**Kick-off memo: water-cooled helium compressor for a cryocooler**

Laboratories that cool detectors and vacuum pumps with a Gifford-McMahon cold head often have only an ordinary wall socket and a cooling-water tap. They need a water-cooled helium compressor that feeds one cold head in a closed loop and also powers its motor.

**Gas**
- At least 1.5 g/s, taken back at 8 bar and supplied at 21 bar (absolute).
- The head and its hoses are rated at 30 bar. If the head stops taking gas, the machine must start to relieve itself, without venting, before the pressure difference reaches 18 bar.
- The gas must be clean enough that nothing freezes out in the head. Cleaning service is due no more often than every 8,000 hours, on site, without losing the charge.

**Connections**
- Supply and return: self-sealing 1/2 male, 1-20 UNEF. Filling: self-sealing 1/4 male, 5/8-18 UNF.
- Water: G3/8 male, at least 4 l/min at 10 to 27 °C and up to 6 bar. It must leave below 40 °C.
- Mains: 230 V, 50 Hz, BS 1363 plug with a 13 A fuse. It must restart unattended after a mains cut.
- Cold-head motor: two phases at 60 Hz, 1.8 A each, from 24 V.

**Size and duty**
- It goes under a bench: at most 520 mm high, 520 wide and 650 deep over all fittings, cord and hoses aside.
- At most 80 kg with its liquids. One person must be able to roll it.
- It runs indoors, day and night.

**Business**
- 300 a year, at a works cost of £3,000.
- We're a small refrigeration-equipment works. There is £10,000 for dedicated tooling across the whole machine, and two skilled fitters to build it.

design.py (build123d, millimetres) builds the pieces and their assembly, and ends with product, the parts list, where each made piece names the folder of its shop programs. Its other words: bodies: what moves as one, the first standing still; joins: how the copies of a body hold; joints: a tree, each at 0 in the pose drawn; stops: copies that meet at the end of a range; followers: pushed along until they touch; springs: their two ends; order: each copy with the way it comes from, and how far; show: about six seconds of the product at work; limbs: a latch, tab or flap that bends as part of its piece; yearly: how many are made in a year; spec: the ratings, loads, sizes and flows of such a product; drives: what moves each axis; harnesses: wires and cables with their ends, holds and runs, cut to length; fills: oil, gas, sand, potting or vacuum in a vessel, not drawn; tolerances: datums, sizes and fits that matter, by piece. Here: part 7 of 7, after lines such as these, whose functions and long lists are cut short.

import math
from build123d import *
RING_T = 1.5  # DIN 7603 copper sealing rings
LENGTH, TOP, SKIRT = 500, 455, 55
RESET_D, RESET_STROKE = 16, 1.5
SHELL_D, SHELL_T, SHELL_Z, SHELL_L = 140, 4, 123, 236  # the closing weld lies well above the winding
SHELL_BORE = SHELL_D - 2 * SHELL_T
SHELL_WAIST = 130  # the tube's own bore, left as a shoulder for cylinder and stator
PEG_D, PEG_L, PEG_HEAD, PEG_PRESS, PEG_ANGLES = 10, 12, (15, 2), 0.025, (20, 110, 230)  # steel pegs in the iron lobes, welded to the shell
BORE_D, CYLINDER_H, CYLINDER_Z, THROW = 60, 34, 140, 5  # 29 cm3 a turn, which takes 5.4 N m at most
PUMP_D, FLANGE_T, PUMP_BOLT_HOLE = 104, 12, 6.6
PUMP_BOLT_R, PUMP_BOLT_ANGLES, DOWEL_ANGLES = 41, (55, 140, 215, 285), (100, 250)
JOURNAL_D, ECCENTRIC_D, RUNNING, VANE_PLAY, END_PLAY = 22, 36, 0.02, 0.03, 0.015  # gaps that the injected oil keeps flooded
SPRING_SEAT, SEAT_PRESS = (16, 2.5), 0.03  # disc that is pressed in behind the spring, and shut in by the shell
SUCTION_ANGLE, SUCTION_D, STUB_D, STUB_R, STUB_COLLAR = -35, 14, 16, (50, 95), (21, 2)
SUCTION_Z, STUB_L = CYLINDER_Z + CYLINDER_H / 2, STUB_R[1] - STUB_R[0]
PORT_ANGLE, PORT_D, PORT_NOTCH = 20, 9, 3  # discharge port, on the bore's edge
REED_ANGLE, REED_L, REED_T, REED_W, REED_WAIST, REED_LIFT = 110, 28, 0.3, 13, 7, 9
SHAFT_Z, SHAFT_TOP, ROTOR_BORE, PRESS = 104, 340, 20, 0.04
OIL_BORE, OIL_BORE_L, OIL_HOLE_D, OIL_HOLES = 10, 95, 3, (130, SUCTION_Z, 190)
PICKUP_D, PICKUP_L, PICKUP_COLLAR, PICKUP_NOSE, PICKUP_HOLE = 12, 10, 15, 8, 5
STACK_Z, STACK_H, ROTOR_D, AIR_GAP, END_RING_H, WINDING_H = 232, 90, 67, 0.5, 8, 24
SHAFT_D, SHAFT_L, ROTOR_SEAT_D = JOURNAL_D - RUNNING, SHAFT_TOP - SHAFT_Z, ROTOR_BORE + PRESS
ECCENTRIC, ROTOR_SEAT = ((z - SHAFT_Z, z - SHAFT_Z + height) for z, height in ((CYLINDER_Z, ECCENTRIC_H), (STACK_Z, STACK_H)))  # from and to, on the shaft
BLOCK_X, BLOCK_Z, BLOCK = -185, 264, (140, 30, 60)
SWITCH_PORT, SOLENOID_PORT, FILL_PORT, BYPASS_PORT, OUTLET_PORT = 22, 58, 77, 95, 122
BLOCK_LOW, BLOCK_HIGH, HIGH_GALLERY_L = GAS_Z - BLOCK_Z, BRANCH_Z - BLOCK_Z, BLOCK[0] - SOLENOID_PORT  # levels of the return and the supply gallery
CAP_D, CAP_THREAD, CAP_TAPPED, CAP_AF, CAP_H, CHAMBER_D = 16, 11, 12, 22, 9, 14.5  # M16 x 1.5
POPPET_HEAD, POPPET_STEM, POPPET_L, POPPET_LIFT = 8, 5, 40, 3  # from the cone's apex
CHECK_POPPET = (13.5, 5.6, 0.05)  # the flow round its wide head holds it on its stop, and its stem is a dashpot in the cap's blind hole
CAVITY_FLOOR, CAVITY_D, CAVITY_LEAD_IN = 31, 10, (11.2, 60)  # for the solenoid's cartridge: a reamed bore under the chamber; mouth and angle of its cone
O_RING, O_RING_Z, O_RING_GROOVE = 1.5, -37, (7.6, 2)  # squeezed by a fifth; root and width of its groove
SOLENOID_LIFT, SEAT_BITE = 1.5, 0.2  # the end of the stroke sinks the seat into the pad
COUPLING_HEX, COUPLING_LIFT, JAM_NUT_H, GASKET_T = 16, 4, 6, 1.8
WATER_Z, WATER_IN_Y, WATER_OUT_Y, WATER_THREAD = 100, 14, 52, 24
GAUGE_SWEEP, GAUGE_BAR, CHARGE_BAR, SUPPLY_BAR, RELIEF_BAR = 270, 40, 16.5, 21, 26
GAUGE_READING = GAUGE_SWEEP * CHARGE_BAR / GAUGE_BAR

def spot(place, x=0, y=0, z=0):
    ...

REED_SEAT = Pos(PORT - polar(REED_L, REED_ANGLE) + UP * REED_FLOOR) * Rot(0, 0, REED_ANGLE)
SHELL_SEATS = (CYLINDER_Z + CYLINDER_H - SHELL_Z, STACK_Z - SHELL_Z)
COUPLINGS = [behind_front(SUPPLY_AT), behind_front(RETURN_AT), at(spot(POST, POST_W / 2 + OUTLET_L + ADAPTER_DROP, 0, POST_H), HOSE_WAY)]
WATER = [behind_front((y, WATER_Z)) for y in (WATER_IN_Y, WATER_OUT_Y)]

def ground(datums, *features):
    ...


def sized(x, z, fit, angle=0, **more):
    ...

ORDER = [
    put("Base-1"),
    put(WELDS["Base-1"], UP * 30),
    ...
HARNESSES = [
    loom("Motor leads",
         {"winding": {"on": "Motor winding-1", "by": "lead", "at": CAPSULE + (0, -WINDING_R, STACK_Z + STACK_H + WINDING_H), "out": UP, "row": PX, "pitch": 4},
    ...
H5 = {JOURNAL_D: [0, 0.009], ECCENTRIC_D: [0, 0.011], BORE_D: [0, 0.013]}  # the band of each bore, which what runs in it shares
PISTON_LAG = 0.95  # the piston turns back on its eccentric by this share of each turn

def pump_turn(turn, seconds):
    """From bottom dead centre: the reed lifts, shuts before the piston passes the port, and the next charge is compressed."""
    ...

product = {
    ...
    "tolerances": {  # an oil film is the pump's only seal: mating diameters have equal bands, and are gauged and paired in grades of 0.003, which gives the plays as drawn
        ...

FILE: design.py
        "Eccentric shaft": ground([(-ECCENTRIC_D / 2, 0, ECCENTRIC[0]), (-SHAFT_D / 2, 0, OIL_HOLES[2] - SHAFT_Z)], sized(-SHAFT_D / 2, OIL_HOLES[2] - SHAFT_Z, H5[JOURNAL_D]),
                                  sized(-SHAFT_D / 2, OIL_HOLES[0] - SHAFT_Z, H5[JOURNAL_D], position=0.01),
                                  sized((RUNNING - ECCENTRIC_D) / 2 - THROW, SUCTION_Z - SHAFT_Z, H5[ECCENTRIC_D], position=0.01),
                                  sized(-ROTOR_SEAT_D / 2, STACK_Z + STACK_H / 2 - SHAFT_Z, "h5", position=0.01)),
        "Main bearing": ground([(0, PUMP_BOLT_R, 0), (JOURNAL_D / 2, 0, FLANGE_T)], sized(JOURNAL_D / 2, FLANGE_T, "H5"),
                               {"at": spot(REED_SEAT, REED_L + (PORT_D + 1) / 2), "place": 0.05, "ra": 0.2}),
        "Lower bearing": ground([(0, PUMP_BOLT_R, 0), (JOURNAL_D / 2, 0, -FLANGE_T)], sized(JOURNAL_D / 2, -FLANGE_T, "H5")),
        "Capsule shell": {"datums": [(-(SHELL_BORE + SHELL_WAIST) / 4, 0, SHELL_SEATS[0]), (-SHELL_BORE / 2, 0, SUCTION_Z - SHELL_Z)],
                          "features": [sized(-SHELL_BORE / 2, SUCTION_Z - SHELL_Z, "H7"), sized(-SHELL_BORE / 2, STACK_Z + STACK_H / 2 - SHELL_Z, "H7", position=0.05)]},
        "Suction stub": {"features": [sized((STUB_D + PRESS) / 2, STUB_L / 4, "h7")]},
        "Pump peg": {"features": [sized((PEG_D + PEG_PRESS) / 2, PEG_L / 2, "h6")]},
        "Spring seat": {"features": [sized((SPRING_SEAT[0] + SEAT_PRESS) / 2, SPRING_SEAT[1] / 2, "h6")]},
        "Oil pickup": {"features": [sized((PICKUP_D + PRESS) / 2, PICKUP_L / 4, "h7")]},
        "Valve block": {"datums": [(FILL_PORT, 0, BLOCK[2]), (SOLENOID_PORT, CHAMBER_D / 2, BLOCK_LOW)],
                        "features": [{"at": (SOLENOID_PORT, CAVITY_D / 2, BLOCK[2] + RING_T + O_RING_Z), "size": "H7", "position": 0.05, "ra": 0.8}]},
        "Check poppet": {"features": [sized((POPPET_STEM - CHECK_POPPET[2]) / 2, POPPET_L - CAP_THREAD / 2, "h8")]},
        "together": [["Cylinder", "Main bearing"], ["Cylinder", "Lower bearing"]],
    },
    "harnesses": HARNESSES,
    "order": ORDER,
    "show": [
        {"move": {"supply coupling": COUPLING_LIFT, "return coupling": COUPLING_LIFT}, "seconds": 0.4},
        {"move": {"main switch": 90}, "seconds": 0.8},
        {"light": True, "seconds": 0.3},
        *[{"move": {"reset": stroke}, "seconds": 0.2} for stroke in (RESET_STROKE, 0)],
        {"move": {"equalising valve": SOLENOID_LIFT, "check valve": POPPET_LIFT, "compressor": 360, "piston roll": 360 * PISTON_LAG,
                  "gauge": GAUGE_SWEEP * SUPPLY_BAR / GAUGE_BAR - GAUGE_READING}, "seconds": 1.2},
        *[step for turn in range(1, 5) for step in pump_turn(turn, 0.8)],
    ],
    "spec": {
        "grams": 72000,
        "size": [None, None, TOP],
        "volts": 230, "watts": 2100, "rpm": 2880, "bar": RELIEF_BAR, "ip": 20, "range_c": [5, 95], "meets": ["helium", "compressor oil", "water"],
        "wetted": ["Capsule shell-1", "Cylinder-1", "Rolling piston-1", "Vane-1", "Buffer tube-1", "Separator tube-1", "Adsorber tube-1", "Valve block-1", "Suction block-1",
                   "Gas cooler-1", "Oil cooler-1"],
        "loads": [{"in": copy, "bar": RELIEF_BAR} for copy in ("Capsule shell-1", "Buffer tube-1", "Separator tube-1", "Adsorber tube-1", "Discharge pipe-1", "Buffer pipe-1")],
        "flows": [
            {"of": "helium", "bar": RELIEF_BAR, "in": spot(COUPLINGS[1], 4, 0, 26), "out": spot(COUPLINGS[0], 4, 0, 26),
             "open": {"return coupling": COUPLING_LIFT, "supply coupling": COUPLING_LIFT, "check valve": POPPET_LIFT, "compressor": 180, "discharge reed": REED_LIFT},
             "shut": {"return coupling": 0, "supply coupling": 0}},
            {"of": "water", "bar": 6, "in": spot(WATER[0], z=WATER_THREAD - 3), "out": spot(WATER[1], z=WATER_THREAD - 3)},
        ],
        "mates": [["Water fitting-1", "G3/8"], ["Water fitting-2", "G3/8"],
                  ["Helium coupling-1", "self-sealing coupling 1/2 male"], ["Helium coupling-2", "self-sealing coupling 1/2 male"],
                  ["Fill coupling-1", "self-sealing coupling 1/4 male"], ["Mains plug-1", "BS 1363 plug"]],
    },
}
